Hello,

We sell drones and spares by catalogue to university labs and small survey and delivery firms. They keep asking for a cargo hexacopter that two people can carry to a field and fly the same day. We would like one of the 900 mm class (motor to motor across the middle). We expect to sell 300 a year, at a middle price.

It must lift 2 kg. Our customers' load clamps fit two round rails of 12 mm, 80 mm apart, and their boxes are up to 180 x 180 mm and 200 mm high. They already own six-cell 22.2 V packs of 16 to 22 Ah, up to 200 x 92 x 65 mm and 2.5 kg. Full throttle should draw no more than 2.7 kW. Any of these packs should give 15 minutes of hover with the full load. Take-off mass must stay under 10 kg, with thrust of at least one and a half times the weight.

Between flights it lies on a van shelf 1,450 mm long, 550 mm wide and 200 mm high, pack out and propellers on. Folding must need no tools, and nothing may fold by itself in the air or on landing. Pilots are students, so expect touchdowns at 1 m/s, often on wet grass. We don't fly in rain.

A fault in one motor's supply must not stop the others, and the aircraft should then still hold its height. Position and heading must survive the loss of one satellite receiver, and the compass must read the same after every folding. A motor, a speed controller or an arm should be replaceable with hand keys and no soldering.

We are a small integrator with a machine shop and a hand assembly bench. We can't make parts in carbon composite, and we can pay for only a few simple moulds.

Regards

---

**What it weighs and what lifts it**

My budget for the empty aircraft is 3.7 kg, but the pieces in metal add up to nearer 4.2 kg, an estimate to be weighed. With leads, a 2.5 kg pack and 2 kg of load I design for 8.9 kg, or 87 N.

With six motors on a 900 mm circle, neighbours stand 450 mm apart. An 18 inch propeller (457 mm) would overlap the next one, and a 17 inch one leaves 18 mm. I take 16 inch, 406 mm, which leaves 44 mm between discs. Each rotor gives 25 N, so the six give 150 N, 1.7 times the weight.

In hover each rotor carries 14.6 N. The ideal power is 14.6^1.5 / √(2 × 1.225 × 0.13) = 99 W, or about 1 kW for all six at 60 % efficiency. I buy a 340 rpm/V outrunner that drives the propeller directly. Its 0.028 N m per ampere gives 0.56 N m at 20 A. That is a little above its 0.5 N m rating and below its 0.84 N m peak, so full throttle is for bursts. Hover needs about 0.3 N m.

**Which way the arms fold**

Arms that fold up or down would put the thrust on their locks or stops: up to 25 N × 353 mm = 8.8 N m on each. I fold them sideways about vertical posts instead. The plates then carry the thrust, and the lock sees an estimated 2.2 N m.

Folding all six would leave nothing firm to carry the legs. So the two side arms are fixed, and the other four swing 60° until they lie parallel with them. The posts stand 97 mm from the centre, which puts folded motors 97 mm from the fixed one. Their cups are 64 mm across and taper toward the arm, so about 32 mm stays free.

Fixed legs are out, because the arms stand 300 mm above the floor and the shelf is 200 mm high. The legs hang under the side arms, splayed 22.5°, and fold outward until level.

**A hub of two plates**

At 300 a year a moulded or fully milled hub doesn't pay. Two laser-cut plates of 7075 aluminium, 1.5 mm thick and 32 mm apart, hold the arms between them. Carbon would be lighter, but the shop can't make it.

The arms are 25 x 1 mm tubes of 6061. On the folding ones a moulded nylon plug turns on the post, and a slit collar 40.5 mm further out grips the tube. Thrust reaches the plates as a couple, 25 × 312.5 / 40.5 = 193 N at the plug and 218 N at the collar. The tube (I = 5,440 mm⁴) bends 25 × 312.5³ / (3 × 69,000 × 5,440) = 0.7 mm. A 20 mm tube of the same wall would bend twice that.

The side arms sit in two split clamps each. A touchdown puts about 267 N on a skid, 114 mm outside the outer clamp's face, or 30 N m. The bare tube would see 70 MPa. A bonded liner halves that and keeps the tube round under its clamps.

**Locks that hold when a nut is slack**

Each folding arm and leg is locked by a cup square bolt through the collar, running in curved slots in both plates. The slot's ends are the stops, and a wing nut squeezes the plates onto the collar.

The legs decide the rest. Standing, half the weight on a 101 mm lever turns a leg toward folding with 4.4 N m. A 1 m/s landing gives an estimated 27 N m, while I expect friction to hold only 14. So the wing nut's boss drops into a milled seat, 1 mm deep at the legs and 0.7 mm at the arms. Three turns lift it 1.5 mm, clear of either seat. The fold then moves by hand, and the nut stays on its bolt.

**Skids, load and pack**

Each skid is a 16 x 1.5 mm tube in a moulded tee, with foam sleeves for the ground. If the aircraft lands at 3 g on one end of each skid, that end takes 131 N on a 153 mm lever. This makes 88 MPa, about a third of the yield.

The load rails hang from four bent hangers in rubber grommets, with cross bolts so that they can't slide out. Their undersides are 260 mm above the floor. The belly belongs to the load, so the pack goes on top, on a tray 25 mm above the hub. The flight controller sits on rubber dampers in the space below it.

**Current, faults and the compass**

Speed controllers in the hub would send three phase leads through every fold. I put each one in the cup under its motor, so that an arm carries one supply pair and one signal lead. The cup's cover has four drain holes, and a laminate shield closes the belly under the power board.

A main fuse could stop all six rotors, so there is none. Each arm has its own 40 A fuse and plug. If one motor stops, the opposite one can be shut down too, which keeps the turning senses balanced. Four rotors give 100 N against 87 N.

Two satellite receivers with compasses stand on masts, about 185 mm above the arms. One battery lead at 45 A would make 2×10⁻⁷ × 45 / 0.185 = 49 µT there, as much as the earth's field. Plus and minus run side by side, 21 mm apart, which leaves about 6 µT. The masts fold too. Flats, pegs and an off-centre hinge carry the heading from hub to compass, so it comes back the same.

**Putting it together and taking it apart**

Arms are built on the bench, with the speed controller's leads drawn through the tube, plugs on. The bottom plate gets hangers, board, posts and lower clamp halves. The arms drop over their posts and are plugged in, and the finished top deck closes the hub. Rails, legs, tray and masts follow, and the propellers come last.

Every lead an arm needs is plugged, so no repair of motor, controller or arm needs solder. The price is access. A supply plug of 15.5 x 8.2 mm can't pass the post inside the tube, so changing a speed controller or an arm means lifting the top plate.

**Check against the brief**

- 900 mm across the motors: met.
- 2 kg on 12 mm rails 80 mm apart: met.
- Box 180 x 180 x 200 mm: met, with 206 mm between the side aerials and 253 mm under the rail hangers.
- Pack: it fits. The strap slots' inner edges are 92.5 mm apart, so a 92 mm pack stands between them. With each slot 6 mm further in, the pack would cover them and pinch the straps at its edges, and a worn strap could drop it.
- 2.7 kW at full throttle: not shown yet, it rests on a cap in the flight controller. At the nominal 22.2 V the motors draw 6 × 20 A × 22.2 V = 2.66 kW, but on a fresh pack the same current at 25.2 V would make 3.0 kW, and short peaks of 30 A a motor would go higher still. So the controller is set, before the first flight, to hold the total at 2.7 kW, which is 107 A at 25.2 V. The full 150 N takes 2.66 kW and stays within reach. How fast the cap catches a short peak is to be tested. The current sensor's error must also come off the setting, which may cost some of the 150 N.
- 15 minutes of hover: to be tested. At 1 kW and 80 % discharge I expect 17 minutes from 16 Ah and 23 from 22 Ah.
- Under 10 kg: met by estimate, 8.9 kg.
- Thrust 1.5 times the weight: 1.7 by calculation, to be tested on a stand.
- Shelf: met, about 1,306 x 473 x 164 mm, with the blades turned in line with their arms and the battery straps laid flat. The leg brackets reach 17 mm lower than the folded skids, so the aircraft rests on their edges there and can rock onto its rear aerial. That stays open: the folded skids need 17 mm rests, which aren't in the model yet.
- Folding without tools: met, with six wing nuts and two mast nuts.
- No folding by itself: the seats hold a nut that is one turn slack. Vibration could back a plain wing nut out further, so it needs a tool-free catch, not drawn so far. The landing case is to be tested.
- Touchdown at 1 m/s: to be tested, above all on one skid end, where the full 267 N makes 180 MPa in the skid tube. A 1 mm wall would save 20 g on each tube but see 245 MPa, close to the yield.
- Wet grass: the speed controllers are potted, but the power board is shielded only from below and needs a spray test.
- One motor's supply lost: the others keep theirs. Holding height on four rotors has only 15 % in hand at 22.2 V and is to be tested. Thrust falls with about the square of the voltage, so at 20.7 V nothing is left, and the controller must be set to land sooner. The heading can't then be steered apart from the tilt, so the aircraft may turn as it comes down.
- One receiver lost: met, there are two. Heading after folding: keyed throughout, to be tested.
- Repair without soldering: met.
- Middle price: not costed.
- A few simple moulds: four, for pivot plug, tee, antenna base and lid, still to be quoted. The plug and the tee need side cores, so those two aren't the simplest kind.

Other weak spots: a push of 14 N at an antenna makes some 300 MPa in its 4 mm rod, and a much harder knock bends it and tilts the compass. It is glued at both ends, so either the rod must get thicker or the buyer must be asked to stock whole masts. With no main fuse, pulling a battery plug is the only hard isolation. A short ahead of the arm fuses could start a fire, and nothing there would break it. So the plus side has a second layer of insulation from its plug to those fuses: a heat-shrink sleeve on the lead, and on the board a coat of silicone over the plus joint and copper.

design.py (build123d, millimetres) builds the pieces and their assembly, and ends with product, the parts list, where each made piece names the folder of its shop programs. Its other words: bodies: what moves as one, the first standing still; joins: how the copies of a body hold; joints: a tree, each at 0 in the pose drawn; stops: copies that meet at the end of a range; cables: drawn only; order: each copy with the way it comes from, and how far; show: about six seconds of the product at work; carries: the load of its use; yearly: how many are made in a year; spec: the ratings, loads, sizes and flows of such a product; drives: what moves each axis; tools: tool points with their payload; balances: it walks, flies, swims or balances. Part 1 of 3:

FILE: design.py
"""Folding cargo hexacopter, 900 mm across the motors."""
import functools
import math

from build123d import *


# ---- Layout
MOTOR_R = 450  # hub centre to a rotor axis
PIVOT_R = 97  # hub centre to an arm's post
REACH = MOTOR_R - PIVOT_R
ARM_FOLD = 60  # until the arm lies parallel with the side arms
BLADE_ANGLES = (88, -23, 24, 97, -10, 3)
LEG_X, LEG_DROP = 154.5, 40  # leg pivot, outward and below the arms
LEG_SPLAY, LEG_L = 22.5, 264  # from plumb; pivot to skid
LEG_FOLD = 90 - LEG_SPLAY
M3_HOLE, M3_DRILL, M25_HOLE = 3.2, 2.5, 2.7

# ---- Tubes
TUBE_D, TUBE_WALL = 25, 1
TUBE_BACK = 10  # a tube begins this far behind its post
END_PLAY = 0.4  # a sawn end stands clear of its socket's floor, so that the cross holes line up
GRIP_BORE = TUBE_D + 0.1  # of a slit collar or sleeve, before it is drawn shut
LINER_D, LINER_BORE, LINER_FROM, LINER_L = 22.8, 20, 5, 70  # in a side arm, under its clamps
SKID_D, SKID_WALL, SKID_L = 16, 1.5, 350
SLEEVE_D, SLEEVE_FROM, SLEEVE_L, SLEEVE_GRIP = 32, 55, 105, 1
END_CAP_D, END_CAP_L, END_CAP_FLOOR = 20, 17, 2
ARM_Z = LEG_DROP + LEG_L * math.cos(math.radians(LEG_SPLAY)) + SLEEVE_D / 2

# ---- Hub
PLATE_T, GAP = 1.5, 32
DECK = GAP / 2 + PLATE_T  # upper face of the top plate, above the arms' axes
HUB_FLATS = 275
HUB_CORNER = HUB_FLATS / 2 - PIVOT_R * math.sin(math.radians(60))
POST_D, POST_HOLE, POST_THREAD = 6, 6.1, 9
SIDE_POST, FRONT_POST = (109, 63), (10.5, -124)
KEY_HOLE, KEY_HOLE_D = (88, 65), 10  # in line with the pinch screw of a folded arm
LOCK_SLOT_W, LOCK_BOLT_L, LOCK_TURNS = 3.4, 40, 3  # the turns that lift a wing nut out of its seat
LOCK_SEAT_D, ARM_SEAT, LEG_SEAT = 7.2, 0.7, 1  # takes the wing nut's boss at the spread end of a slot, so deep
LOCK_NECK, LOCK_NECK_H = 3.2, 2.4  # the lock bolt's square
NECK_ROOM_D, NECK_ROOM, KEEPER_CORD = 4.7, 2, 1  # in the collar, for the square and an O-ring
LEAD_HOLE, LEAD_HOLE_D, GROMMET_PLAY = (10.5, -106), 14, 0.2  # without its grommet, a hole passes a battery plug
LOOM_HOLE_Y, LOOM_HOLE_D = 53, 20
CENTRE_HOLE_D = 66  # in both plates; through the top one, the way to the power board's fuses and plugs
WINDOW = ((54, 12), (100, 30), 8)  # bottom plate: radius and half width of each end, corner
CLAMP_W, CLAMP_T, CLAMP_BOLT, CLAMP_SPLIT, CLAMP_CORNER = 42, 10, 17, 1, 1.5
CLAMP_R = (109, 136.5)  # the two clamps of a side arm
CLAMP_PEG_D, CLAMP_PEG_H, CLAMP_PEG_HOLE, CLAMP_THREAD = 5, 3, 5.2, (11.5, 6)  # pegs locate the upper half; threads from above and below
COLLAR_H, COLLAR_LUG, COLLAR_STEP, COLLAR_SLIT, COLLAR_FILLET = 31.9, 11, 11.5, 2, 2.6
ARM_COLLAR, LEG_COLLAR = 40.5, 22  # from the post
PLUG_D, PLUG_BACK, PLUG_MOUTH = 30, 12, 21
PLUG_FRONT = LEG_COLLAR - CLAMP_T / 2  # a leg's collar butts on it
PLUG_FLOOR = -TUBE_BACK - END_PLAY
PLUG_PAD_D, PLUG_PAD_H, PLUG_HOLE = 13.5, 31.7, 6.2
SOCKET_D = TUBE_D + 0.1  # at the floor of a moulded socket
CORE_DRAFT = 0.6

# ---- Legs
SIDE_T = 2
BRACKET_FACE = GAP / 2 + SIDE_T
BRACKET_X = 162  # the clamp that carries the side plates
BRACKET_RIM = 6  # plate outside the curved slot's centre line
BRACKET_WINDOW, BRACKET_KEY_D = (20, 9), 4  # the key hole is over a leg collar's pinch screw
BRACKET_OUTLINE = [(149, 21, 3), (179, 21, 5), (179, 0, 3), (182, -4, 3), (182, -58, 0), (165, -73, 5), (137, -73, 5),
                   (137, -31, 3), (141, -27, 3), (141, -DECK, 0), (149, -DECK, 1.1)]  # x, z, corner radius
TEE_D, TEE_H, TEE_FLOOR, TEE_BOLT = 30, 44, 11, 26
TEE_SLEEVE_D, TEE_SLEEVE_L, TEE_BORE, TEE_SKID_BOLT = 20.5, 44, 16.25, 16
TEE_BOSS_D, TEE_BOSS_LEG, TEE_BOSS_SKID, TEE_BLEND = 6, 31, 21, 0.8

# ---- Motor mount, about the rotor axis on the arm's axis
CUP_R, CUP_TOP, CUP_BOTTOM, CUP_EDGE = 32, 12, -16, 0.6
CUP_WALL, CUP_ROOF, SHAFT_ROOM_D = 1.6, 2, 13
NECK_X, NECK_W = -52, 30
SPIGOT_X, SPIGOT_D = -82, 28  # the slit sleeve
TUBE_END, ROOM_END, WIRE_WAY_D = -38, -36, 19  # the way passes an XT60 plug
LUG_W, LUG_BOTTOM, LUG_FILLET, LUG_SLIT, LUG_NOTCH = 12, -21.5, 5.2, 2, 6
SLIT_SAW_D, SLIT_END, SLIT_Z = 40, -68.5, -28  # the slit runs out with its saw, whose centre stops here
PINCH_X, PINCH_Z, PINCH_SEAT, PINCH_SEAT_D = (-63, -76), -17.5, 5.8, 6
PAD_TOP, PAD_W, PAD_SCREW = 15, 15, -43
COVER_T, COVER_LIP, COVER_PLAY, COVER_HOLE = 1, 0.9, 0.25, 2.9
COVER_SCREWS = [(17.5, 21.5), (-26, 19.5), (-26, -19.5), (17.5, -21.5)]
COVER_BOSS_D, COVER_THREAD, ROOM_FILLET = 6, 6, 3.2
DRAINS, DRAIN_D = [(27, 0), (-4, 26), (-32, 0), (-4, -26)], 4  # one lies low whichever way the aircraft leans
PHASE_SLOT_X, PHASE_SLOT = 22.5, (13, 6)
PHASE_PITCH, PHASE_TURN, PHASE_TURN_TOP = 3, (17, 0), 2  # the phase leads' spare turn in the cup: y and z of its far side, z of its end

# ---- Motor, bought, from its mounting face
BELL_D = 62
BASE_T, BASE_EDGE, BASE_PCD = 5, 0.8, 25
BASE_WINDOW = (17, 28.5, 42, 2.6)  # inner and outer radius, angle, corner
BASE_SLOT_Z, BASE_SLOT_H, BASE_SLOT_R, BASE_SLOT_D, BASE_SLOT_ARC = 1.5, 2, 37.5, 20, 14
STEM_D, STEM_TOP, SHAFT_D, SHAFT_PLAY = 19, 19, 5, 0.06  # the bearings in the stem stay undrawn
SHAFT_HEAD_D, SHAFT_Z, SHAFT_HEAD_Z = 8, 1, 2.5
STATOR_D, STATOR_Z, STATOR_H, SLOTS, YOKE_R, COIL_OVER = 52, 7.5, 10, 24, 15, 1.7
AIR_GAP, RING_BORE = 0.4, 59
RING_Z, RING_H = 6, 14
CAP_RIM_Z, CAP_FLAT_R, CAP_TOP, SEAT_D, SEAT_Z = 23.5, 25, 27.5, 18, 31
CAP_ROOM = ((28, 24), (24, 26))  # radius and height of its two inner steps
CAP_HUB_Z, CAP_NOSE_D = 22, 7
CAP_VENT_R, CAP_VENT_W, CAP_VENT_ARC, VENTS = 27.5, 4, 36, 6
PILOT_D, PILOT_HOLE, PROP_BORE, PROP_SCREW = 4, 4.1, 4.02, 6  # propeller standard: 4 mm pilot, two M3 12 mm apart
PROP_T, PROP_CAP_D, PROP_CAP_T, PROP_CAP_EDGE, SINK_D = 3.5, 22, 3, 0.8, 6.8
SHAFT_TOP = SEAT_Z + PROP_T + PROP_CAP_T
# Blade of 16 x 5.5 inch: radius, leading edge y and z, trailing edge y and z, edge thickness, crown
BLADE = [(12, 11, 0, -11, 0, PROP_T, 0), (20, 11.5, 0, -11, -0.8, 2.8, 0.8), (30, 14, 0.5, -12, -4, 1.6, 2.2),
         (40, 17.5, 1.5, -14, -7.5, 1, 3), (52, 22, 3.2, -15.5, -9.5, 0.8, 3.1), (66, 25, 4.3, -16.5, -8.8, 0.8, 3),
         (85, 25, 3.6, -16.3, -6.7, 0.8, 2.7), (110, 23.3, 2.5, -14.8, -5, 0.8, 2.3), (140, 20.5, 1.6, -12.3, -3.5, 0.8, 1.8),
         (165, 17.5, 1, -9.8, -2.6, 0.8, 1.4), (183, 14.5, 0.7, -7.8, -2.1, 0.8, 1), (194, 11.3, 0.3, -6.5, -1.7, 0.8, 0.8),
         (200, 7.3, -0.1, -5.6, -1.5, 0.8, 0.6), (203, 2, -0.6, -4.5, -1.3, 0.8, 0.3)]
AEROFOIL = ((0.08, 0.62), (0.3, 1), (0.55, 0.85), (0.8, 0.45))  # share of the chord, share of the crown

# ---- Tray, avionics and load rails
TRAY, TRAY_CORNER, TRAY_SCREW, TRAY_RISE = (138, 154), 12, (53.5, 62), 25
TRAY_Z = DECK + TRAY_RISE
STRAP_X, STRAP_Y, STRAP_W, STRAP_T, STRAP_SLOT = 47, 43, 25, 1.5, (29, 3.5)  # a 92 mm pack stands between the slots
STRAP_RISE = (107, 83)  # front and rear loop
FC_PLATE, FC_CORNER, FC_WINDOW, DAMPER_XY, DAMPER_HOLE, DAMPER_H = 72, 7, (22, 34), 29, 6, 7
FC, FC_Z = (38, 56, 13), DECK + DAMPER_H + PLATE_T
SIGNAL_SOCKET, SIGNAL_KEY, SIGNAL_PITCH, SIGNAL_Z = (5.6, 3.6, 3), (2, 1), 7, 7  # keyed, one for each lead: width, height, depth
RECEIVER, RECEIVER_AT = (26, 20, 13), (-34, -58)
RADIO, RADIO_AT = (22, 46, 11), (52, 0)
BUTTON, BUTTON_AT = (24, 14, 10), (34, -64)
LAMP, LAMP_Y, LENS_Z = (25, 8, 25), -131.5, 10
SENSOR, SENSOR_Y, SENSOR_EYE = (20, 10, 24), -76, 14
ESC, ESC_X, ESC_CAN = (32, 24, 7), -4, (10, 20)
ESC_SOCKET_D, ESC_SOCKET_PITCH, ESC_TAIL = 3.5, 6, 3  # bullet sockets for the phases, sleeves on the fixed leads
ESC_SOCKET_Z = CUP_BOTTOM + COVER_T + ESC[2] / 2
BOARD_FLATS, BOARD_T, BOARD_CORNER, BOARD_RISE, SHIELD_T = 84, 1.6, 4, 4, 1
BOARD_SCREWS = [(41 * math.cos(math.radians(a)), 41 * math.sin(math.radians(a))) for a in (30, 150, 210, 330)]
BOARD_TOP = -GAP / 2 + SHIELD_T + BOARD_RISE + BOARD_T
BATTERY_PAD, BATTERY_HOLE, SUPPLY_SOCKET_Y = (10.5, -14), 4.2, 37
XT60, XT60_NOSE, XT60_BACK, XT60_PLUG_L, XT60_PITCH = (15.5, 8.2), (13.8, 6.6, 7.7), 9.5, 16, 7.2
XT60_INSET, XT60_HOLE = 7.65, 2.7  # its pins, from the board's edge
RAIL_D, RAIL_L, RAIL_X, RAIL_DROP = 12, 210, 40, 16  # load rail standard: 12 mm tubes 80 apart
HANGER_Y, HANGER_W, HANGER_T, HANGER_FOOT, HANGER_SCREW, HANGER_EYE = 62, 26, 1.5, 15, (7.5, 9.5), 15.4
RAIL_GRIP = 16 - HANGER_EYE  # the eye is under its grommet's size, and closes the grommet on the rail
RAIL_STOP = HANGER_Y + 6  # a cross bolt outside each hanger

# ---- Antennas
REAR_MAST_Y = 121
FOOT_T, FOOT_LEG_W, FOOT_HUB_D, REAR_TOES = 2.5, 6.4, 16, 45
FOOT_SEAT_D, FOOT_SEAT_Z = 12.6, 5  # the nut seats here
FOOT_PEG, FOOT_PEG_D, FOOT_PEG_H = (0, -5), 3, 1.2  # lets a foot onto the plate one way only
STUB_D, STUB_TOP, STUB_SLOT = 10, 14, 3.1
HINGE_Z, HINGE_R, HINGE_PLAY, HINGE_PIN, HINGE_PIN_L, MAST_FOLD = 11, 3, 0.05, 2, 8, 80
TONGUE_W, TONGUE_X, TONGUE_TOP = 3, 0.8, 17  # off centre, so that a mast goes in one way only
FERRULE_D, FERRULE_BORE, FERRULE_TOP = 8.4, 4.1, 30.5
MAST_THREAD, MAST_THREAD_Z = 10, 23  # M10 x 1
NUT_OUTLINE = [(FOOT_SEAT_D / 2, FOOT_SEAT_Z), (7.25, 11), (7.25, 28), (4, 39)]  # radius, height
NUT_SKIRT, NUT_THREAD, NUT_CORE, NUT_CORE_TOP, NUT_TURNS = STUB_D + 0.1, (14.5, 31.5), 9, 33.5, 13
ROD_D, ROD_Z, ROD_HOLE = 4, 18.5, 4.2
ROD_FLAT, ROD_FLAT_L, GRUB_Z, GRUB_L = 1, 5, 20.5, 3  # a flat at each end, so far from the axis, carries the compass's heading
PUCK_Z, PUCK_D, PUCK_FLOOR_D, PUCK_SEAM, PUCK_WALL = 168, 66, 60, 4, 1.6
PUCK_CROWN_D, PUCK_CROWN_Z, PUCK_TOP = 48, 14, 15
PUCK_SOCKET_D, PUCK_SOCKET_L, PUCK_SOCKET_BORE = 7.4, 9, 4.1
PUCK_SCREW_R, PUCK_BOSS_D, PUCK_PILOT, PUCK_HOLE, PUCK_LEAD_X = 26, 4.4, 1.8, 2.4, 11
PUCK_SCREWS = (90, 215, 325)  # uneven, so that the lid's nose fits one way only
GNSS_D, GNSS_T, GNSS_Z, PUCK_LEAD_D = 44, 1.6, 3.6, 4
GNSS_PEG_R, GNSS_PEGS, GNSS_PEG_D = 17, (70, 180), 2  # clock the compass
AERIALS, AERIAL_D, AERIAL_L, AERIAL_STUD = [(108, 42), (-108, 42), (0, 114)], 10, 50, (6, 7)  # receiver's pair and telemetry, under the hub
GNSS_LEAD_D, MAST_TIE_Z, TIE_W, TIE_T, TIE_HEAD = 3, 107, 2.5, 1, (3.6, 5, 4.7)
GNSS_BOW_R, GNSS_BOW_Y = 14, 63  # the rear lead's slack, under the tray
BATTERY_LEAD_D, BATTERY_BEND, LEAD_TIE_ANGLE = 6.3, 19, 18  # 8 AWG, the plus lead's sleeve undrawn; the tie sits on the bend under the top plate
PLUG_TIPS = [((7, -111, 64), (0.12, -0.42, 0.9)), ((-13, -114, 62), (-0.2, -0.7, 0.68))]  # battery plugs: root and heading
SHROUD_D, SHROUD_BORE, SOCKET_SHELL_D, SHELL_L = 14, 11.7, 11.5, 27  # AS250 pair: plus is a shrouded pin, minus a socket
CONTACT_D, CONTACT_OUTSIDE, CONTACT_Z = 8, 9.5, (14, 26)

UP = (Align.CENTER, Align.CENTER, Align.MIN)
DOWN = (Align.CENTER, Align.CENTER, Align.MAX)


def polar(r, angle):
    return r * math.cos(math.radians(angle)), r * math.sin(math.radians(angle))


def four(x, y):
    return [(x, y), (-x, y), (-x, -y), (x, -y)]


def rounded_outline(corners):
    """A face through corners (x, y, radius)."""
    with BuildSketch() as outline:
        with BuildLine():
            Polyline(*[c[:2] for c in corners], close=True)
        make_face()
        for x, y, radius in corners:
            if radius:
                fillet(outline.vertices().sort_by_distance((x, y, 0))[0], radius)
    return outline.sketch


def section(points):
    """Half a turned section through points (radius, z), to revolve about Z."""
    return Plane.XZ * Face(Wire.make_polygon([(r, z, 0) for r, z in points]))


def arc_slot(centre, radius, start, sweep, width):
    with BuildSketch() as slot:
        SlotArc(Edge.make_three_point_arc(*[Vector(centre) + Vector(polar(radius, start + sweep * k / 2)) for k in range(3)]), width)
    return slot.sketch


def lock_slot(centre, heading, collar, side, sweep, neck=False):
    """The track of a lock bolt as its tube folds. The shank meets both ends; the track of the square neck is longer."""
    radius = math.hypot(collar, CLAMP_BOLT)
    beyond = math.copysign(math.degrees((LOCK_NECK / 2 if neck else (3.04 - LOCK_SLOT_W) / 2) / radius), sweep)
    return arc_slot(centre, radius, heading + side * math.degrees(math.atan2(CLAMP_BOLT, collar)) - beyond, sweep + 2 * beyond, LOCK_SLOT_W)


def collar_bolt(centre, heading, collar, side):
    """Where a bolt of the lock collar stands when its tube is spread."""
    (x, y), (dx, dy) = polar(collar, heading), polar(side * CLAMP_BOLT, heading + 90)
    return centre[0] + x + dx, centre[1] + y + dy


FOLDING = {1: 1, 2: -1, 4: 1, 5: -1}  # arm: the side of its lock bolt
ARM_SEATS = [collar_bolt(polar(PIVOT_R, 60 * k), 60 * k, ARM_COLLAR, side) for k, side in FOLDING.items()]
LEG_PIVOT = (LEG_X, -LEG_DROP)
LEG_LOCK, LEG_PINCH = [collar_bolt(LEG_PIVOT, -LEG_FOLD, LEG_COLLAR, side) for side in (1, -1)]
MAST_PLACES = [(-CLAMP_R[1], 0), (0, REAR_MAST_Y)]
REAR_FOOT = [(x, REAR_MAST_Y + y) for x, y in (polar(CLAMP_BOLT, REAR_TOES + 90 * k) for k in range(4))]
RIM_POSTS = [*four(*SIDE_POST), FRONT_POST, (-FRONT_POST[0], FRONT_POST[1]), *REAR_FOOT[:2]]
CLAMP_BOLTS = [p for r in CLAMP_R for p in four(r, CLAMP_BOLT)]
HUB_HOLES = [*RIM_POSTS, *CLAMP_BOLTS, *[polar(PIVOT_R, 60 * k) for k in range(6)]]
HANGER_SCREWS = [(x + s * HANGER_SCREW[0], y - math.copysign(HANGER_SCREW[1], y)) for x, y in four(RAIL_X, HANGER_Y) for s in (1, -1)]


def hub_outline(neck):
    with BuildSketch() as outline:
        RegularPolygon(HUB_FLATS / 2, 6, major_radius=False)
        fillet(outline.vertices(), HUB_CORNER)
        for k, side in FOLDING.items():
            add(lock_slot(polar(PIVOT_R, 60 * k), 60 * k, ARM_COLLAR, side, -side * ARM_FOLD, neck), mode=Mode.SUBTRACT)
        with Locations(*four(*KEY_HOLE)):
            Circle(KEY_HOLE_D / 2, mode=Mode.SUBTRACT)
        Circle(CENTRE_HOLE_D / 2, mode=Mode.SUBTRACT)
    return outline.sketch


def make_top_plate():
    with BuildPart() as plate:
        extrude(hub_outline(neck=False), PLATE_T)
        with Locations(*HUB_HOLES, *REAR_FOOT[2:], *four(*TRAY_SCREW), *[(x + FOOT_PEG[0], y + FOOT_PEG[1]) for x, y in MAST_PLACES]):
            Hole(M3_HOLE / 2)
        with Locations(*[(x, y, PLATE_T) for x, y in ARM_SEATS]):
            Hole(LOCK_SEAT_D / 2, ARM_SEAT)
        with Locations(*four(DAMPER_XY, DAMPER_XY)):
            Hole(DAMPER_HOLE / 2)
        with Locations(LEAD_HOLE, (-LEAD_HOLE[0], LEAD_HOLE[1])):
            Hole((LEAD_HOLE_D + GROMMET_PLAY) / 2)
        with Locations((0, LOOM_HOLE_Y), (0, -LOOM_HOLE_Y)):
            Hole(LOOM_HOLE_D / 2)
    return plate.part


def make_bottom_plate():
    with BuildPart() as plate:
        extrude(hub_outline(neck=True), PLATE_T)
        with Locations(*HUB_HOLES, *BOARD_SCREWS, *HANGER_SCREWS):
            Hole(M3_HOLE / 2)
        with Locations(*AERIALS):
            Hole(AERIAL_STUD[0] / 2 + 0.1)
        (near, narrow), (far, wide), corner = WINDOW
        with BuildSketch():  # none at the front, where the current sensor stands
            with PolarLocations(0, 5, -30, 300):
                add(rounded_outline([(near, -narrow, corner), (far, -wide, corner), (far, wide, corner), (near, narrow, corner)]))
        extrude(amount=PLATE_T, mode=Mode.SUBTRACT)
    return plate.part


def make_battery_tray():
    with BuildPart() as tray:
        with BuildSketch():
            RectangleRounded(*TRAY, TRAY_CORNER)
            with Locations(*four(STRAP_X + (STRAP_SLOT[1] - STRAP_T) / 2, STRAP_Y)):  # the strap bears on the inner edges
                SlotOverall(*STRAP_SLOT, rotation=90, mode=Mode.SUBTRACT)
        extrude(amount=PLATE_T)
        with Locations(*four(*TRAY_SCREW)):
            Hole(M3_HOLE / 2)
    return tray.part


def make_controller_plate():
    with BuildPart() as plate:
        with BuildSketch():
            RectangleRounded(FC_PLATE, FC_PLATE, FC_CORNER)
            RectangleRounded(*FC_WINDOW, FC_CORNER, mode=Mode.SUBTRACT)
        extrude(amount=PLATE_T)
        with Locations(*four(DAMPER_XY, DAMPER_XY)):
            Hole(DAMPER_HOLE / 2)
    return plate.part


def bracket_outline(neck):
    """Drawn in the hub's x and z."""
    track = math.hypot(LEG_COLLAR, CLAMP_BOLT)
    start = math.degrees(math.atan2(CLAMP_BOLT, LEG_COLLAR)) - LEG_FOLD
    with BuildSketch() as outline:
        add(rounded_outline(BRACKET_OUTLINE))
        add(arc_slot(LEG_PIVOT, track, start, LEG_FOLD, 2 * BRACKET_RIM))
        fillet(outline.vertices().filter_by(lambda v: abs(v.X - BRACKET_OUTLINE[3][0]) < 0.01 and -25 < v.Y < -10), 2)
        add(lock_slot(LEG_PIVOT, -LEG_FOLD, LEG_COLLAR, 1, LEG_FOLD, neck), mode=Mode.SUBTRACT)
        with Locations((BRACKET_X + 1, 0)):
            RectangleRounded(*BRACKET_WINDOW, 3, mode=Mode.SUBTRACT)
        with Locations(LEG_PIVOT, (BRACKET_X, CLAMP_BOLT), (BRACKET_X, -CLAMP_BOLT)):
            Circle(M3_HOLE / 2, mode=Mode.SUBTRACT)
    return outline.sketch


def make_side_plate():
    """The rear plate of either leg."""
    with BuildPart() as plate:
        extrude(bracket_outline(neck=True), SIDE_T)
        with Locations(LEG_PINCH):
            Hole(BRACKET_KEY_D / 2)
    return plate.part


def make_right_front_plate():
    with BuildPart() as plate:
        extrude(bracket_outline(neck=False), SIDE_T)
        with Locations((*LEG_LOCK, SIDE_T)):
            Hole(LOCK_SEAT_D / 2, LEG_SEAT)
    return plate.part


def make_left_front_plate():
    with BuildPart() as plate:
        add(make_right_front_plate())
        mirror(about=Plane.YZ, mode=Mode.REPLACE)
    return plate.part


def make_arm_tube():
    """Along x from its post."""
    with BuildPart() as tube:
        with BuildSketch(Plane.YZ.offset(-TUBE_BACK)):
            Circle(TUBE_D / 2)
            Circle(TUBE_D / 2 - TUBE_WALL, mode=Mode.SUBTRACT)
        extrude(amount=TUBE_BACK + REACH + TUBE_END - END_PLAY)
        Hole(POST_HOLE / 2)
        with Locations((REACH + PAD_SCREW, 0)):
            Cylinder(M25_HOLE / 2, TUBE_D, align=UP, mode=Mode.SUBTRACT)
    return tube.part


def make_tube_liner():
    """Keeps a side arm round under its clamps, and takes the shear of the leg's moment."""
    with BuildPart() as liner:
        Cylinder(LINER_D / 2, LINER_L, align=UP)
        Hole(LINER_BORE / 2)
        chamfer(liner.edges().filter_by(GeomType.CIRCLE), 0.4)
    return liner.part


def make_leg_tube():
    with BuildPart() as tube:
        with BuildSketch(Plane.YZ.offset(-TUBE_BACK)):
            Circle(TUBE_D / 2)
            Circle(TUBE_D / 2 - TUBE_WALL, mode=Mode.SUBTRACT)
        extrude(amount=TUBE_BACK + LEG_L - TEE_FLOOR - END_PLAY)
        Hole(POST_HOLE / 2)
        with Locations((LEG_L - TEE_BOLT, 0)):
            Hole(M3_HOLE / 2)
    return tube.part


def make_skid_tube():
    with BuildPart() as tube:
        Cylinder(SKID_D / 2, SKID_L)
        Hole(SKID_D / 2 - SKID_WALL)
        with Locations((0, 0, TEE_SKID_BOLT), (0, 0, -TEE_SKID_BOLT)):
            Cylinder(M3_HOLE / 2, 2 * SKID_D, rotation=(90, 0, 0), mode=Mode.SUBTRACT)
    return tube.part


def make_load_rail():
    with BuildPart() as rail:
        Cylinder(RAIL_D / 2, RAIL_L)
        Hole(RAIL_D / 2 - TUBE_WALL)
        with Locations((0, 0, RAIL_STOP), (0, 0, -RAIL_STOP)):
            Cylinder(M3_HOLE / 2, 2 * RAIL_D, rotation=(0, 90, 0), mode=Mode.SUBTRACT)
    return rail.part


# ---- Frame fittings
def make_post():
    with BuildPart() as post:
        Cylinder(POST_D / 2, GAP)
        chamfer(post.edges().filter_by(GeomType.CIRCLE), 0.3)
        Hole(M3_DRILL / 2)
        with Locations(Plane.XY.offset(GAP / 2), Plane.YX.offset(GAP / 2)):
            Hole(1.5, POST_THREAD)
    return post.part


def clamp_outline():
    """Half a clamp above its tube, in y and z."""
    with BuildSketch() as outline:
        with Locations((0, CLAMP_SPLIT / 2)):
            Rectangle(CLAMP_W, (GAP - CLAMP_SPLIT) / 2, align=(Align.CENTER, Align.MIN))
        fillet(outline.vertices().group_by(Axis.Y)[-1], 1)
        Circle(TUBE_D / 2, mode=Mode.SUBTRACT)
    return outline.sketch


def make_clamp_half():
    """The upper half; the tube lies along x."""
    with BuildPart() as clamp:
        extrude(Plane.YZ * clamp_outline(), CLAMP_T / 2, both=True)
        with Locations(Plane.XY.rotated((180, 0, 0)).offset(-CLAMP_SPLIT / 2)), Locations((0, CLAMP_BOLT), (0, -CLAMP_BOLT)):
            CounterBoreHole(M3_HOLE / 2, CLAMP_PEG_HOLE / 2, CLAMP_PEG_H)
    return clamp.part


def make_clamp_seat():
    """The lower half, drawn upside down. It is screwed to its plate first, and the clamp bolts go into its pegs."""
    tip = CLAMP_SPLIT / 2 - CLAMP_PEG_H
    with BuildPart() as seat:
        extrude(Plane.YZ * clamp_outline(), CLAMP_T / 2, both=True)
        with Locations((0, CLAMP_BOLT, tip), (0, -CLAMP_BOLT, tip)):
            Cylinder(CLAMP_PEG_D / 2, CLAMP_PEG_H, align=UP)
        chamfer(seat.edges().group_by(Axis.Z)[0], 0.4)
        with Locations((0, CLAMP_BOLT), (0, -CLAMP_BOLT)):
            Hole(1.5)
    return seat.part


def collar_outline():
    w, h = CLAMP_W / 2, COLLAR_H / 2
    upper = [(w, h, 1), (-COLLAR_STEP, h, CLAMP_CORNER), (-COLLAR_STEP, COLLAR_LUG, COLLAR_FILLET), (-w, COLLAR_LUG, 1)]
    return rounded_outline(upper + [(y, -z, r) for y, z, r in reversed(upper)])


def make_lock_collar():
    """The lock bolt passes at +y, with its head on the pinch screw's side, and its wing nut draws both plates onto the collar."""
    with BuildPart() as collar:
        with BuildSketch(Plane.YZ):
            add(collar_outline())
            Circle(GRIP_BORE / 2, mode=Mode.SUBTRACT)
            Rectangle(CLAMP_W, COLLAR_SLIT, align=(Align.MAX, Align.CENTER), mode=Mode.SUBTRACT)
        extrude(amount=CLAMP_T / 2, both=True)
        with Locations((0, CLAMP_BOLT, COLLAR_H / 2)):
            CounterBoreHole(M3_HOLE / 2, NECK_ROOM_D / 2, NECK_ROOM)
        with Locations((0, -CLAMP_BOLT)):
            Hole(1.5)
            Cylinder(M3_HOLE / 2, COLLAR_H, align=UP, mode=Mode.SUBTRACT)
    return collar.part


def plug_socket():
    """The tube's socket and the way out for the leads."""
    mouth = SOCKET_D / 2 + (PLUG_FRONT - PLUG_FLOOR) * math.tan(math.radians(CORE_DRAFT))
    with BuildPart() as socket:
        with BuildSketch():
            Polygon((-PLUG_BACK, 0), (PLUG_FRONT, 0), (PLUG_FRONT, mouth + 0.5), (PLUG_FRONT - 0.5, mouth), (PLUG_FLOOR, SOCKET_D / 2),
                    (PLUG_FLOOR, PLUG_MOUTH / 2), (-PLUG_BACK, PLUG_MOUTH / 2 + 0.1), align=None)
        revolve(axis=Axis.X)
    return socket.part


def make_pivot_plug():
    with BuildPart() as plug:
        with BuildSketch():
            Polygon((-PLUG_BACK, 0), (PLUG_FRONT, 0), (PLUG_FRONT, PLUG_D / 2), (2 - PLUG_BACK, PLUG_D / 2), (-PLUG_BACK, PLUG_D / 2 - 2), align=None)
        revolve(axis=Axis.X)
        with BuildSketch():  # the pads that slide on the plates
            Circle(PLUG_PAD_D / 2)
        extrude(amount=PLUG_PAD_H / 2, both=True, taper=1)
        add(plug_socket(), mode=Mode.SUBTRACT)
        Hole(PLUG_HOLE / 2)
    return plug.part


def tee_body():
    """The skid lies along z, the leg along -x."""
    with BuildPart() as body:
        with BuildSketch():
            Polygon((-TEE_H, 0), (0, 0), (0, TEE_SLEEVE_D / 2 - 1), (1 - TEE_FLOOR, TEE_D / 2), (-TEE_H, TEE_D / 2), align=None)
        revolve(axis=Axis.X)
        Cylinder(TEE_SLEEVE_D / 2, TEE_SLEEVE_L)
        fillet(body.edges().filter_by(GeomType.BSPLINE), TEE_BLEND)
        with Locations((-TEE_BOLT, 0)):
            Cylinder(TEE_BOSS_D / 2, TEE_BOSS_LEG)
        for z in (TEE_SKID_BOLT, -TEE_SKID_BOLT):
            extrude(Plane.XZ * Pos(0, z) * Face(Wire.make_circle(TEE_BOSS_D / 2 + 0.5)), TEE_BOSS_SKID / 2, both=True, taper=2)
    return body.part


def tee_socket():
    mouth = SOCKET_D / 2 + (TEE_H - TEE_FLOOR) * math.tan(math.radians(CORE_DRAFT))
    with BuildPart() as socket:
        with BuildSketch():
            Polygon((-TEE_H, 0), (-4, 0), (-4, 7), (-TEE_FLOOR, TUBE_D / 2 - 1.5), (-TEE_FLOOR, SOCKET_D / 2), (0.5 - TEE_H, mouth), (-TEE_H, mouth + 0.5), align=None)
        revolve(axis=Axis.X)
    return socket.part


def make_tee():
    with BuildPart() as tee:
        add(tee_body())
        add(tee_socket(), mode=Mode.SUBTRACT)
        Hole(TEE_BORE / 2)
        with Locations((-TEE_BOLT, 0)):
            Hole(M3_HOLE / 2)
        with Locations((0, 0, TEE_SKID_BOLT), (0, 0, -TEE_SKID_BOLT)):
            Cylinder(M3_HOLE / 2, TEE_D, rotation=(90, 0, 0), mode=Mode.SUBTRACT)
    return tee.part


def make_skid_sleeve():
    with BuildPart() as sleeve:
        Cylinder(SLEEVE_D / 2, SLEEVE_L, align=UP)
        Hole((SKID_D - SLEEVE_GRIP) / 2)
    return sleeve.part


def make_rail_hanger():
    """The foot lies under z = 0 and points to -y; the web's middle is y = 0."""
    t, w = HANGER_T, HANGER_W
    with BuildPart() as hanger:
        with BuildSketch(Plane.YZ):
            add(rounded_outline([(t / 2, 0, 2 * t), (-HANGER_FOOT, 0, 0), (-HANGER_FOOT, -t, 0), (-t / 2, -t, t), (-t / 2, -RAIL_DROP, 0), (t / 2, -RAIL_DROP, 0)]))
        extrude(amount=w / 2, both=True)
        fillet(hanger.edges().filter_by(Axis.Z).group_by(Axis.Y)[0], 3)
        with Locations(Plane.XZ * Pos(0, -RAIL_DROP)):
            Cylinder(w / 2, t, arc_size=180, rotation=(0, 0, 180), align=(Align.CENTER, Align.MIN, Align.CENTER))
            Cylinder(HANGER_EYE / 2, 2 * t, mode=Mode.SUBTRACT)
        with Locations((HANGER_SCREW[0], -HANGER_SCREW[1]), (-HANGER_SCREW[0], -HANGER_SCREW[1])):
            Hole(1.7, t)
    return hanger.part


# ---- Motor mount
def cup_outline(inset=0.0):
    """The teardrop in plan, or a wall inside it."""
    reach = math.hypot(NECK_X, NECK_W / 2)
    touch = math.degrees(math.atan2(NECK_W / 2, NECK_X) - math.acos(CUP_R / reach))
    r, end = CUP_R - inset, ROOM_END - (CUP_WALL - inset) if inset else NECK_X
    x, y = polar(r, touch)
    half = y + (x - end) / math.tan(math.radians(touch))
    with BuildSketch() as outline:
        with BuildLine():
            ThreePointArc((x, -y), (r, 0), (x, y))
            Polyline((x, y), (end, half), (end, -half), (x, -y))
        make_face()
        if inset:
            fillet(outline.vertices().group_by(Axis.X)[0], ROOM_FILLET + CUP_WALL - inset)
    return outline.sketch


def room_outline():
    """The speed controller's room, with a boss for each cover screw."""
    with BuildSketch() as room:
        add(cup_outline(CUP_WALL))
        plain = room.vertices()
        with Locations(*COVER_SCREWS):
            Circle(COVER_BOSS_D / 2 + 0.5, mode=Mode.SUBTRACT)
        fillet(room.vertices().filter_by(lambda v: min(v.distance_to(p) for p in plain) > 0.01), ROOM_FILLET)
    return room.sketch


def spigot_outline():
    """The sleeve and its pinch lugs, in y and z."""
    with BuildSketch() as outline:
        Circle(SPIGOT_D / 2)
        Rectangle(LUG_W, -LUG_BOTTOM, align=(Align.CENTER, Align.MAX))
        fillet(outline.vertices().group_by(Axis.Y)[1], LUG_FILLET)
        fillet(outline.vertices().group_by(Axis.Y)[0], 1)
    return outline.sketch


def pad_outline():
    with BuildSketch() as pad:
        with Locations((PAD_SCREW, 0)):
            Circle(PAD_W / 2)
            Rectangle(PAD_SCREW - NECK_X, PAD_W, align=(Align.MAX, Align.CENTER))
    return pad.sketch


def make_motor_mount():
    with BuildPart() as mount:
        extrude(Pos(0, 0, CUP_BOTTOM) * cup_outline(), CUP_TOP - CUP_BOTTOM, dir=(0, 0, 1))
        chamfer(mount.edges().group_by(Axis.Z)[-1].sort_by(Axis.X)[1:], CUP_EDGE)
        extrude(Pos(0, 0, CUP_TOP) * pad_outline(), PAD_TOP - CUP_TOP, dir=(0, 0, 1))
        extrude(Plane.YZ.offset(SPIGOT_X) * spigot_outline(), NECK_X - SPIGOT_X, dir=(1, 0, 0))
        with Locations((NECK_X - LUG_NOTCH / 2, 0, -SPIGOT_D / 2)):  # frees the lugs from the cup
            Box(LUG_NOTCH, NECK_W, -LUG_BOTTOM, align=DOWN, mode=Mode.SUBTRACT)
        extrude(Pos(0, 0, CUP_BOTTOM) * cup_outline(COVER_LIP), COVER_T, dir=(0, 0, 1), mode=Mode.SUBTRACT)
        extrude(Pos(0, 0, CUP_BOTTOM) * room_outline(), CUP_TOP - CUP_ROOF - CUP_BOTTOM, dir=(0, 0, 1), mode=Mode.SUBTRACT)
        with Locations(Plane.ZY.offset(-SPIGOT_X)):
            Hole(GRIP_BORE / 2, TUBE_END - SPIGOT_X)
            Hole(WIRE_WAY_D / 2, ROOM_END - SPIGOT_X + 1)
            Cone(GRIP_BORE / 2, GRIP_BORE / 2 + 0.4, 0.4, align=DOWN, mode=Mode.SUBTRACT)
        with BuildSketch(Plane.XZ) as slit:
            with Locations((SPIGOT_X, SLIT_Z)):
                SlotCenterToCenter(2 * (SLIT_END - SPIGOT_X), SLIT_SAW_D)
        extrude(slit.sketch, LUG_SLIT / 2, both=True, mode=Mode.SUBTRACT)
        with Locations(*[Plane.XZ.offset(PINCH_SEAT) * Pos(x, PINCH_Z) for x in PINCH_X]):
            Cylinder(PINCH_SEAT_D / 2, NECK_W, align=UP, mode=Mode.SUBTRACT)
            Hole(M3_HOLE / 2, PINCH_SEAT)
            Hole(1.5, LUG_W + 1)
        with Locations((PAD_SCREW, 0, PAD_TOP)):
            Hole(1.25, PAD_TOP)
        with Locations((0, 0, CUP_TOP)):  # motor standard: four M3 on a 25 mm circle
            with PolarLocations(BASE_PCD / 2, 4, 45):
                Hole(M3_HOLE / 2, CUP_ROOF)
            Hole(SHAFT_ROOM_D / 2, CUP_ROOF)
        with BuildSketch(Plane.XY.offset(CUP_TOP)) as phases:
            with Locations((PHASE_SLOT_X, 0)):
                SlotOverall(*PHASE_SLOT, rotation=90)
        extrude(phases.sketch, -CUP_ROOF, mode=Mode.SUBTRACT)
        with Locations(*[Plane.YX.offset(-CUP_BOTTOM - COVER_T) * Pos(y, x) for x, y in COVER_SCREWS]):
            Hole(1.25, COVER_THREAD)
            Hole(1.025, COVER_THREAD + 2)
    return mount.part


def make_mount_cover():
    with BuildPart() as cover:
        extrude(cup_outline(COVER_LIP + COVER_PLAY), COVER_T, dir=(0, 0, 1))
        with Locations(*COVER_SCREWS):
            Hole(COVER_HOLE / 2)
        with Locations(*DRAINS):
            Hole(DRAIN_D / 2)
    return cover.part


# ---- Motor, bought as a balanced unit
def base_window():
    inner, outer, angle, corner = BASE_WINDOW
    with BuildSketch() as window:
        with BuildLine():
            ThreePointArc(polar(outer, -angle / 2), (outer, 0), polar(outer, angle / 2))
            ThreePointArc(polar(inner, -angle / 2), (inner, 0), polar(inner, angle / 2))
            for a in (angle / 2, -angle / 2):
                Line(polar(inner, a), polar(outer, a))
        make_face()
        fillet(window.vertices(), corner)
    return window.sketch


def make_motor_base():
    r, bore, recess = BELL_D / 2, (SHAFT_D + SHAFT_PLAY) / 2, SHAFT_HEAD_D / 2 + 1
    with BuildPart() as base:
        revolve(section([(recess, 0), (r - BASE_EDGE, 0), (r, BASE_EDGE), (r, BASE_T), (STEM_D / 2, BASE_T), (STEM_D / 2, STEM_TOP), (bore, STEM_TOP),
                         (bore, SHAFT_HEAD_Z), (recess, SHAFT_HEAD_Z)]), Axis.Z)
        with BuildSketch():
            with PolarLocations(0, VENTS):
                add(base_window())
        extrude(amount=BASE_T, mode=Mode.SUBTRACT)
        with BuildSketch(Plane.XY.offset(BASE_SLOT_Z)):  # air inlets through the rim
            with PolarLocations(0, VENTS):
                add(arc_slot((0, 0), BASE_SLOT_R, -BASE_SLOT_ARC / 2, BASE_SLOT_ARC, BASE_SLOT_D))
        extrude(amount=BASE_SLOT_H, mode=Mode.SUBTRACT)
        with PolarLocations(BASE_PCD / 2, 4, 45):
            Hole(1.5)
    return base.part


def make_bell_cap():
    r, hub, bore = BELL_D / 2, SEAT_D / 2, SHAFT_D / 2
    (wide, low), (narrow, high) = CAP_ROOM
    with BuildPart() as cap:
        revolve(section([(bore, STEM_TOP), (CAP_NOSE_D / 2, STEM_TOP), (CAP_NOSE_D / 2, CAP_HUB_Z), (hub, CAP_HUB_Z), (hub, high), (narrow, high), (narrow, low),
                         (wide, low), (wide, RING_Z + RING_H), (r, RING_Z + RING_H), (r, CAP_RIM_Z), (CAP_FLAT_R, CAP_TOP), (hub, CAP_TOP), (hub, SEAT_Z),
                         (bore, SEAT_Z)]), Axis.Z)
        with BuildSketch(Plane.XY.offset(CAP_RIM_Z)):
            with PolarLocations(0, VENTS, 30):
                add(arc_slot((0, 0), CAP_VENT_R, -CAP_VENT_ARC / 2, CAP_VENT_ARC, CAP_VENT_W))
        extrude(amount=SEAT_Z - CAP_RIM_Z, mode=Mode.SUBTRACT)
        with PolarLocations(PROP_SCREW, 2):
            Hole(1.5)
    return cap.part


def make_flux_ring():
    """With its magnets."""
    with BuildPart() as ring:
        with Locations((0, 0, RING_Z)):
            Cylinder(BELL_D / 2, RING_H, align=UP)
        chamfer(ring.edges().filter_by(GeomType.CIRCLE), 0.3)
        Hole(RING_BORE / 2)
        with BuildSketch(Plane.XY.offset(STATOR_Z)):
            Circle(RING_BORE / 2)
            Circle(STATOR_D / 2 + AIR_GAP, mode=Mode.SUBTRACT)
        extrude(amount=STATOR_H)
    return ring.part


def make_motor_shaft():
    r, head, pilot = SHAFT_D / 2, SHAFT_HEAD_D / 2, PILOT_D / 2
    with BuildPart() as shaft:
        revolve(section([(0, SHAFT_Z), (head, SHAFT_Z), (head, SHAFT_HEAD_Z), (r, SHAFT_HEAD_Z), (r, SEAT_Z), (pilot, SEAT_Z), (pilot, SHAFT_TOP - 0.4),
                         (pilot - 0.4, SHAFT_TOP), (0, SHAFT_TOP)]), Axis.Z)
    return shaft.part


def make_stator_winding():
    """The coils on their core."""
    r = STATOR_D / 2
    with BuildPart() as stator:
        with Locations((0, 0, STATOR_Z + STATOR_H / 2)):
            Cylinder(r - 1, STATOR_H + 2 * COIL_OVER)
            Hole(YOKE_R)
            Cylinder(r, STATOR_H)
            Hole(STEM_D / 2)
            with PolarLocations(r, SLOTS, 180 / SLOTS):  # between the coils
                Box(2 * (r - YOKE_R - 2), 0.8, 2 * STATOR_H, mode=Mode.SUBTRACT)
    return stator.part


# ---- Propeller: carbon, bought as balanced pairs
def blade_section(x, lead_y, lead_z, trail_y, trail_z, edge, crown):
    """A flat-bottomed aerofoil with blunt edges"""
    lead, trail, half = Vector(x, lead_y, lead_z), Vector(x, trail_y, trail_z), Vector(0, 0, edge / 2)
    back = [lead + half, *[lead + (trail - lead) * s + half + Vector(0, 0, crown * h) for s, h in AEROFOIL], trail + half]
    return Wire([Edge.make_spline(back, parameters=[0, *[s for s, _ in AEROFOIL], 1]), Edge.make_line(trail + half, trail - half),
                 Edge.make_line(trail - half, lead - half), Edge.make_line(lead - half, lead + half)])


def make_propeller(hand):
    """hand 1 turns anticlockwise, -1 clockwise; z = 0 is the middle of the hub."""
    blade = Solid.make_loft([blade_section(x, hand * ly, lz, hand * ty, tz, edge, crown) for x, ly, lz, ty, tz, edge, crown in BLADE])
    with BuildPart() as propeller:
        Box(2 * BLADE[0][0], 2 * BLADE[0][1], PROP_T)
        with PolarLocations(0, 2):
            add(blade)
        Hole(PROP_BORE / 2)
        with PolarLocations(PROP_SCREW, 2):
            Hole(M3_HOLE / 2)
    return propeller.part


def make_propeller_ccw():
    return make_propeller(1)


def make_propeller_cw():
    return make_propeller(-1)


def make_propeller_cap():
    with BuildPart() as cap:
        Cylinder(PROP_CAP_D / 2, PROP_CAP_T, align=UP)
        chamfer(cap.edges().sort_by(Axis.Z)[-1], PROP_CAP_EDGE)
        Hole(PILOT_HOLE / 2)
        with Locations((PROP_SCREW, 0, PROP_CAP_T), (-PROP_SCREW, 0, PROP_CAP_T)):
            CounterSinkHole(M3_HOLE / 2, SINK_D / 2, counter_sink_angle=90)
    return cap.part


# ---- Antenna masts: each folds toward +y once its nut is run up off the foot
def foot_outline(toes):
    with BuildSketch() as outline:
        SlotCenterToCenter(2 * CLAMP_BOLT, FOOT_LEG_W, rotation=toes)
        SlotCenterToCenter(2 * CLAMP_BOLT, FOOT_LEG_W, rotation=toes + 90)
        fillet(outline.vertices().sort_by_distance((0, 0, 0))[:4], FOOT_HUB_D / 2)
    return outline.sketch


def make_mast_foot(toes=0):
    r, seat = STUB_D / 2, FOOT_SEAT_D / 2
    with BuildPart() as foot:
        extrude(foot_outline(toes), FOOT_T)
        revolve(section([(0, FOOT_T), (seat, FOOT_T), (seat, FOOT_SEAT_Z), (r, FOOT_SEAT_Z), (r, STUB_TOP - 0.5), (r - 0.5, STUB_TOP), (0, STUB_TOP)]), Axis.Z)
        with Locations((TONGUE_X, 0, HINGE_Z - HINGE_R)):
            Box(STUB_SLOT, 2 * STUB_D, STUB_TOP, align=UP, mode=Mode.SUBTRACT)
        with Locations((0, 0, HINGE_Z)):
            Cylinder(HINGE_PIN / 2, 2 * STUB_D, rotation=(0, 90, 0), mode=Mode.SUBTRACT)
        with PolarLocations(CLAMP_BOLT, 4, toes):
            Hole(M3_HOLE / 2)
        with Locations(FOOT_PEG):
            Cylinder(FOOT_PEG_D / 2, FOOT_PEG_H, align=DOWN)
    return foot.part


def make_rear_mast_foot():
    return make_mast_foot(REAR_TOES)


def tongue_outline():
    """In y and z. The square corner stops the mast upright on the slot's floor, the slanted edge stops it folded."""
    r, back = HINGE_R - HINGE_PLAY, -STUB_D / 2
    y, z = polar(r, MAST_FOLD - 90)
    top = y + (TONGUE_TOP - HINGE_Z - z) / math.tan(math.radians(MAST_FOLD))
    with BuildSketch() as outline:
        with BuildLine():
            Polyline((y, HINGE_Z + z), (top, TONGUE_TOP), (back, TONGUE_TOP), (back, HINGE_Z - r), (0, HINGE_Z - r))
            CenterArc((0, HINGE_Z), r, -90, MAST_FOLD)
        make_face()
    return outline.sketch


def make_mast_ferrule():
    r, crest, bore = FERRULE_D / 2, MAST_THREAD / 2, FERRULE_BORE / 2
    with BuildPart() as ferrule:
        extrude(Plane.YZ.offset(TONGUE_X) * tongue_outline(), TONGUE_W / 2, both=True)
        Cylinder(r, TONGUE_TOP, align=UP, mode=Mode.INTERSECT)
        revolve(section([(0, TONGUE_TOP), (r, TONGUE_TOP), (r, MAST_THREAD_Z), (crest, MAST_THREAD_Z), (crest, FERRULE_TOP - 0.7), (crest - 0.7, FERRULE_TOP),
                         (bore, FERRULE_TOP), (bore, ROD_Z), (0, ROD_Z)]), Axis.Z)
        with Locations(Plane.YZ.offset(r) * Pos(0, HINGE_Z)):
            Hole((HINGE_PIN + 2 * HINGE_PLAY) / 2, FERRULE_D)
        with Locations(Plane.YZ.offset(r) * Pos(0, GRUB_Z)):
            Hole(1.25, r)
    return ferrule.part


def make_mast_nut():
    """Runs down the ferrule's thread until its skirt is over the hinge and seats on the foot."""
    (low, high), top = NUT_THREAD, NUT_OUTLINE[-1][1]
    skirt, crest, core = NUT_SKIRT / 2, MAST_THREAD / 2, NUT_CORE / 2
    with BuildPart() as nut:
        revolve(section([(skirt, FOOT_SEAT_Z), *NUT_OUTLINE, (ROD_HOLE / 2, top), (ROD_HOLE / 2, NUT_CORE_TOP), (core, NUT_CORE_TOP), (core, high), (crest, high),
                         (crest, low), (skirt, low)]), Axis.Z)
    return nut.part


def make_mast_rod():
    length = PUCK_Z - ROD_Z
    with BuildPart() as rod:
        Cylinder(ROD_D / 2, length, align=UP)
        with Locations((ROD_FLAT, 0, 0), (ROD_FLAT, 0, length)):
            Box(ROD_D, ROD_D, 2 * ROD_FLAT_L, align=(Align.MIN, Align.CENTER, Align.CENTER), mode=Mode.SUBTRACT)
    return rod.part


def antenna_base_outside():
    r, socket, bore = PUCK_D / 2, PUCK_SOCKET_D / 2, PUCK_SOCKET_BORE / 2
    with BuildPart() as outside:
        revolve(section([(0, 0), (bore, 0), (bore + 0.1, -PUCK_SOCKET_L), (socket, -PUCK_SOCKET_L), (socket + 0.3, 0), (PUCK_FLOOR_D / 2, 0),
                         (r, PUCK_SEAM - 0.8), (r, PUCK_SEAM), (0, PUCK_SEAM)]), Axis.Z)
        with BuildSketch():  # meets the rod's flat
            Circle(bore + 0.5)
            split(bisect_by=Plane.YZ.offset(ROD_FLAT + 0.03))
        extrude(amount=0.5 - ROD_FLAT_L, taper=0.5)
    return outside.part


def make_antenna_base():
    w, lip, rib = PUCK_WALL, PUCK_D / 2 - PUCK_WALL - 0.15, GNSS_D / 2 - 2
    with BuildPart() as base:
        add(antenna_base_outside())
        revolve(section([(lip - 1.2, PUCK_SEAM), (lip, PUCK_SEAM), (lip - 0.1, PUCK_SEAM + 1.5), (lip - 1.1, PUCK_SEAM + 1.5)]), Axis.Z)  # locates the lid
        revolve(section([(0, PUCK_SEAM), (lip - 1.2, PUCK_SEAM), (lip - 1.25, PUCK_SEAM - 1), (PUCK_FLOOR_D / 2 - 1, w), (rib + 0.1, w), (rib, GNSS_Z), (rib - 1, GNSS_Z),
                         (rib - 1.1, w), (0, w)]), Axis.Z, mode=Mode.SUBTRACT)  # the dish, with a rib under the module
        with Locations(*[(*polar(GNSS_PEG_R, a), w) for a in GNSS_PEGS]):
            Cone(GNSS_PEG_D / 2, GNSS_PEG_D / 2 - 0.05, GNSS_Z + GNSS_T - w, align=UP)
        with Locations(*[polar(PUCK_SCREW_R, a) for a in PUCK_SCREWS]):
            Hole(PUCK_HOLE / 2)
        with Locations((PUCK_LEAD_X, 0)):
            Hole(PUCK_LEAD_D / 2)
    return base.part

def lid_dome(inset):
    """The lid's outer form, or the room inside it."""
    r, crown, z = PUCK_D / 2 - inset, PUCK_CROWN_D / 2, PUCK_CROWN_Z - inset
    with BuildPart() as dome:
        with BuildSketch(Plane.XZ):
            with BuildLine():
                Polyline((0, z), (0, PUCK_SEAM), (r, PUCK_SEAM), (r - 0.1, PUCK_SEAM + 2))
                ThreePointArc((r - 0.1, PUCK_SEAM + 2), (r - 3 + inset / 3, z - 2.4 + inset / 3), (crown, z))
                Line((crown, z), (0, z))
            make_face()
        revolve(axis=Axis.Z)
    return dome.part


def lid_outside():
    crown = PUCK_CROWN_D / 2
    with BuildPart() as outside:
        add(lid_dome(0))
        with BuildSketch(Plane.XY.offset(PUCK_CROWN_Z - 2.4)):  # the nose that shows the compass's heading
            add(rounded_outline([(-5, crown - 3, 0), (5, crown - 3, 0), (0, PUCK_D / 2 - 0.5, 1.5)]))
        extrude(amount=PUCK_TOP - PUCK_CROWN_Z + 2, taper=2)
        with Locations((0, 0, PUCK_CROWN_Z)):
            Cone(crown - 0.3, crown - 0.6, PUCK_TOP - PUCK_CROWN_Z, align=UP)
    return outside.part


def make_antenna_lid():
    with BuildPart() as lid:
        add(lid_outside())
        add(lid_dome(PUCK_WALL), mode=Mode.SUBTRACT)
        with Locations((0, 0, PUCK_CROWN_Z - PUCK_WALL)):
            Cone(PUCK_CROWN_D / 2 - 2, PUCK_CROWN_D / 2 - 2.5, PUCK_TOP - PUCK_CROWN_Z, align=UP, mode=Mode.SUBTRACT)
        with Locations(*[(*polar(PUCK_SCREW_R, a), PUCK_WALL) for a in PUCK_SCREWS]):
            Cone(PUCK_BOSS_D / 2, PUCK_BOSS_D / 2 + 0.2, PUCK_CROWN_Z - 2 * PUCK_WALL + 0.2, align=UP)
            Cone(PUCK_PILOT / 2, PUCK_PILOT / 2 - 0.1, 9.8, align=UP, mode=Mode.SUBTRACT)
    return lid.part


# ---- Board and bought units
def board_outline():
    with BuildSketch() as outline:
        RegularPolygon(BOARD_FLATS / 2, 6, major_radius=False, rotation=30)
        fillet(outline.vertices(), BOARD_CORNER)
    return outline.sketch


def make_power_board():
    with BuildPart() as board:
        extrude(board_outline(), BOARD_T)
        with Locations(*BOARD_SCREWS):
            Hole(M3_HOLE / 2)
        with Locations(BATTERY_PAD, (-BATTERY_PAD[0], BATTERY_PAD[1])):
            Hole(BATTERY_HOLE / 2)
        with PolarLocations(BOARD_FLATS / 2 - XT60_INSET, 6), Locations((0, XT60_PITCH / 2), (0, -XT60_PITCH / 2)):
            Hole(XT60_HOLE / 2)
    return board.part


def make_board_shield():
    """Shuts the belly under the board's bare joints."""
    with BuildPart() as shield:
        extrude(board_outline(), SHIELD_T)
        with Locations(*BOARD_SCREWS):
            Hole(M3_HOLE / 2)
    return shield.part


def wall(size, heading, along=0, z=SIGNAL_Z):
    """A place on the wall of a case that looks toward +x (0), +y (90), -x (180) or -y (270), with its z outward and its y up."""
    x, y = polar(1, heading)
    origin = (x * size[0] / 2, along, z) if heading % 180 == 0 else (along, y * size[1] / 2, z)
    return Plane(origin, x_dir=(-y, x, 0), z_dir=(x, y, 0)).location


# The flight controller's socket for each lead, and the socket at the lead's far end
FC_SOCKETS = {**{name: wall(FC, 90, SIGNAL_PITCH * (i - 2)) for i, name in enumerate(("throttle 3", "supply", "throttle 2", "throttle 1", "rear GNSS"))},
              **{name: wall(FC, 270, SIGNAL_PITCH * (i - 2)) for i, name in enumerate(("throttle 4", "throttle 5", "lamp", "sensor", "throttle 6"))},
              "receiver": wall(FC, 180, -15), "left GNSS": wall(FC, 180, 15), "button": wall(FC, 0, -15), "radio": wall(FC, 0, 15)}
UNIT_SOCKETS = {"receiver": wall(RECEIVER, 90, -8), "button": wall(BUTTON, 90, 6, 5), "radio": wall(RADIO, 90, -3, 6), "lamp": wall(LAMP, 90, 0, LENS_Z),
                "sensor": wall(SENSOR, 90, -5, 4)}
COAX_SOCKETS = [wall(RECEIVER, 180, 4), wall(RECEIVER, 180, 0), wall(RADIO, 90, 6, 6)]  # in the order of AERIALS


def make_case(size, corner, sockets=(), coax=()):
    """A cased electronic unit on z = 0, with keyed sockets and coaxial ones."""
    width, height, depth = SIGNAL_SOCKET
    with BuildPart() as case:
        with BuildSketch():
            RectangleRounded(*size[:2], corner)
        extrude(amount=size[2])
        chamfer(case.edges().group_by(Axis.Z)[-1], 0.6)
        for place in sockets:
            with Locations(place):
                Box(width, height, depth, align=DOWN, mode=Mode.SUBTRACT)
                with Locations((0, (height + SIGNAL_KEY[1]) / 2)):
                    Box(*SIGNAL_KEY, depth, align=DOWN, mode=Mode.SUBTRACT)
        for place in coax:
            with Locations(place):
                Hole(1.25, depth)
    return case.part


def make_speed_controller():
    """A potted board, with its input capacitor lying on it. The supply and throttle leads are fixed at -x; the phases plug in at +x."""
    d, length = ESC_CAN
    with BuildPart() as unit:
        add(make_case(ESC, 2))
        with Locations((d / 2 + 3 - ESC[0] / 2, 0, ESC[2] + d / 2 - 0.5)):
            Cylinder(d / 2, length, rotation=(90, 0, 0))
        with Locations(wall(ESC, 180, z=ESC[2] / 2)), GridLocations(ESC_SOCKET_PITCH, 0, 3, 1):
            Cylinder(2.2, ESC_TAIL, align=UP)
        with Locations(wall(ESC, 0, z=ESC[2] / 2)), GridLocations(ESC_SOCKET_PITCH, 0, 3, 1):
            Hole(ESC_SOCKET_D / 2, 5)
    return unit.part


def make_safety_button():
    with BuildPart() as unit:
        add(make_case(BUTTON, 2, [UNIT_SOCKETS["button"]]))
        with Locations(Plane.XZ.offset(BUTTON[1] / 2) * Pos(0, BUTTON[2] / 2)):
            Cylinder(3, 3, align=UP)
    return unit.part


def make_lamp_case():
    with BuildPart() as case:
        add(make_case(LAMP, 1.5, [UNIT_SOCKETS["lamp"]]))
        with Locations(Plane.XZ.offset(LAMP[1] / 2) * Pos(0, LENS_Z)):
            Hole(3, 2)
    return case.part


def make_lamp_lens():
    with BuildPart() as lens:
        Cylinder(3, 3, align=UP)
        fillet(lens.edges().sort_by(Axis.Z)[-1], 0.9)
    return lens.part


def make_current_sensor():
    with BuildPart() as sensor:
        add(make_case(SENSOR, 1.5, [UNIT_SOCKETS["sensor"]]))
        with Locations(Plane.XZ * Pos(0, SENSOR_EYE)):
            Hole(5.5)
    return sensor.part


def make_gnss_module():
    with BuildPart() as module:
        Cylinder(GNSS_D / 2, GNSS_T, align=UP)
        with Locations(*[polar(GNSS_PEG_R, a) for a in GNSS_PEGS]):
            Hole(GNSS_PEG_D / 2 + 0.1)
        with Locations((0, 0, GNSS_T)):
            Box(25, 25, 4, align=UP)  # ceramic patch aerial
    return module.part


def make_aerial():
    """A stubby whip; its shoulder is z = 0, and its lead leaves through the stud below."""
    r, (stud, length) = AERIAL_D / 2, AERIAL_STUD
    with BuildPart() as aerial:
        revolve(section([(0, -length), (stud / 2 - 0.6, -length), (stud / 2, 0.6 - length), (stud / 2, 0), (r, 0), (r, 12), (r - 1.5, 16), (r - 2, AERIAL_L),
                         (0, AERIAL_L)]), Axis.Z)
        fillet(aerial.edges().group_by(Axis.Z)[-1], 2)
    return aerial.part


def make_esc_socket():
    """XT60, lying; the board's edge is x = 0."""
    with BuildPart() as socket:
        Box(XT60_BACK, *XT60, align=(Align.MAX, Align.CENTER, Align.MIN))
        with Locations((0, 0, XT60[1] / 2)):
            Box(XT60_NOSE[2], *XT60_NOSE[:2], align=(Align.MIN, Align.CENTER, Align.CENTER))
        chamfer(socket.edges().filter_by(Axis.X).filter_by(lambda e: e.center().X > 0).group_by(Axis.Y)[0], 2)  # the key
    return socket.part


def make_esc_plug():
    with BuildPart() as plug:
        Box(XT60_PLUG_L, *XT60, align=(Align.MIN, Align.CENTER, Align.MIN))
        with Locations((0, 0, XT60[1] / 2)):  # grips the socket's nose
            Box(XT60_NOSE[2], XT60_NOSE[0] - 0.04, XT60_NOSE[1] - 0.04, align=(Align.MIN, Align.CENTER, Align.CENTER), mode=Mode.SUBTRACT)
        chamfer(plug.edges().filter_by(Axis.X).filter_by(lambda e: e.length < XT60_PLUG_L - 1).group_by(Axis.Y)[0], 2)  # the key
    return plug.part


def make_battery_plug(outside, bore, mouth):
    r, (low, high) = outside / 2, CONTACT_Z
    with BuildPart() as plug:
        revolve(section([(0, 0), (4, 0), (r, 8), (r, high), (r - 0.5, SHELL_L), (0, SHELL_L)]), Axis.Z)
        with Locations((0, 0, high)):
            Cylinder(bore / 2, high - low, align=DOWN, mode=Mode.SUBTRACT)
            Cylinder(mouth / 2, SHELL_L - high, align=UP, mode=Mode.SUBTRACT)
    return plug.part


def make_plug_pin():
    low, high = CONTACT_Z
    with BuildPart() as pin:
        with Locations((0, 0, low)):
            Cylinder(CONTACT_D / 2, high - low, align=UP)
        fillet(pin.edges().sort_by(Axis.Z)[-1], 1.5)
    return pin.part


def make_plug_contact():
    low, high = CONTACT_Z
    with BuildPart() as contact:
        with Locations((0, 0, high)):
            Cylinder(CONTACT_OUTSIDE / 2, high - low, align=DOWN)
            Hole(CONTACT_D / 2, high - low - 1)
    return contact.part
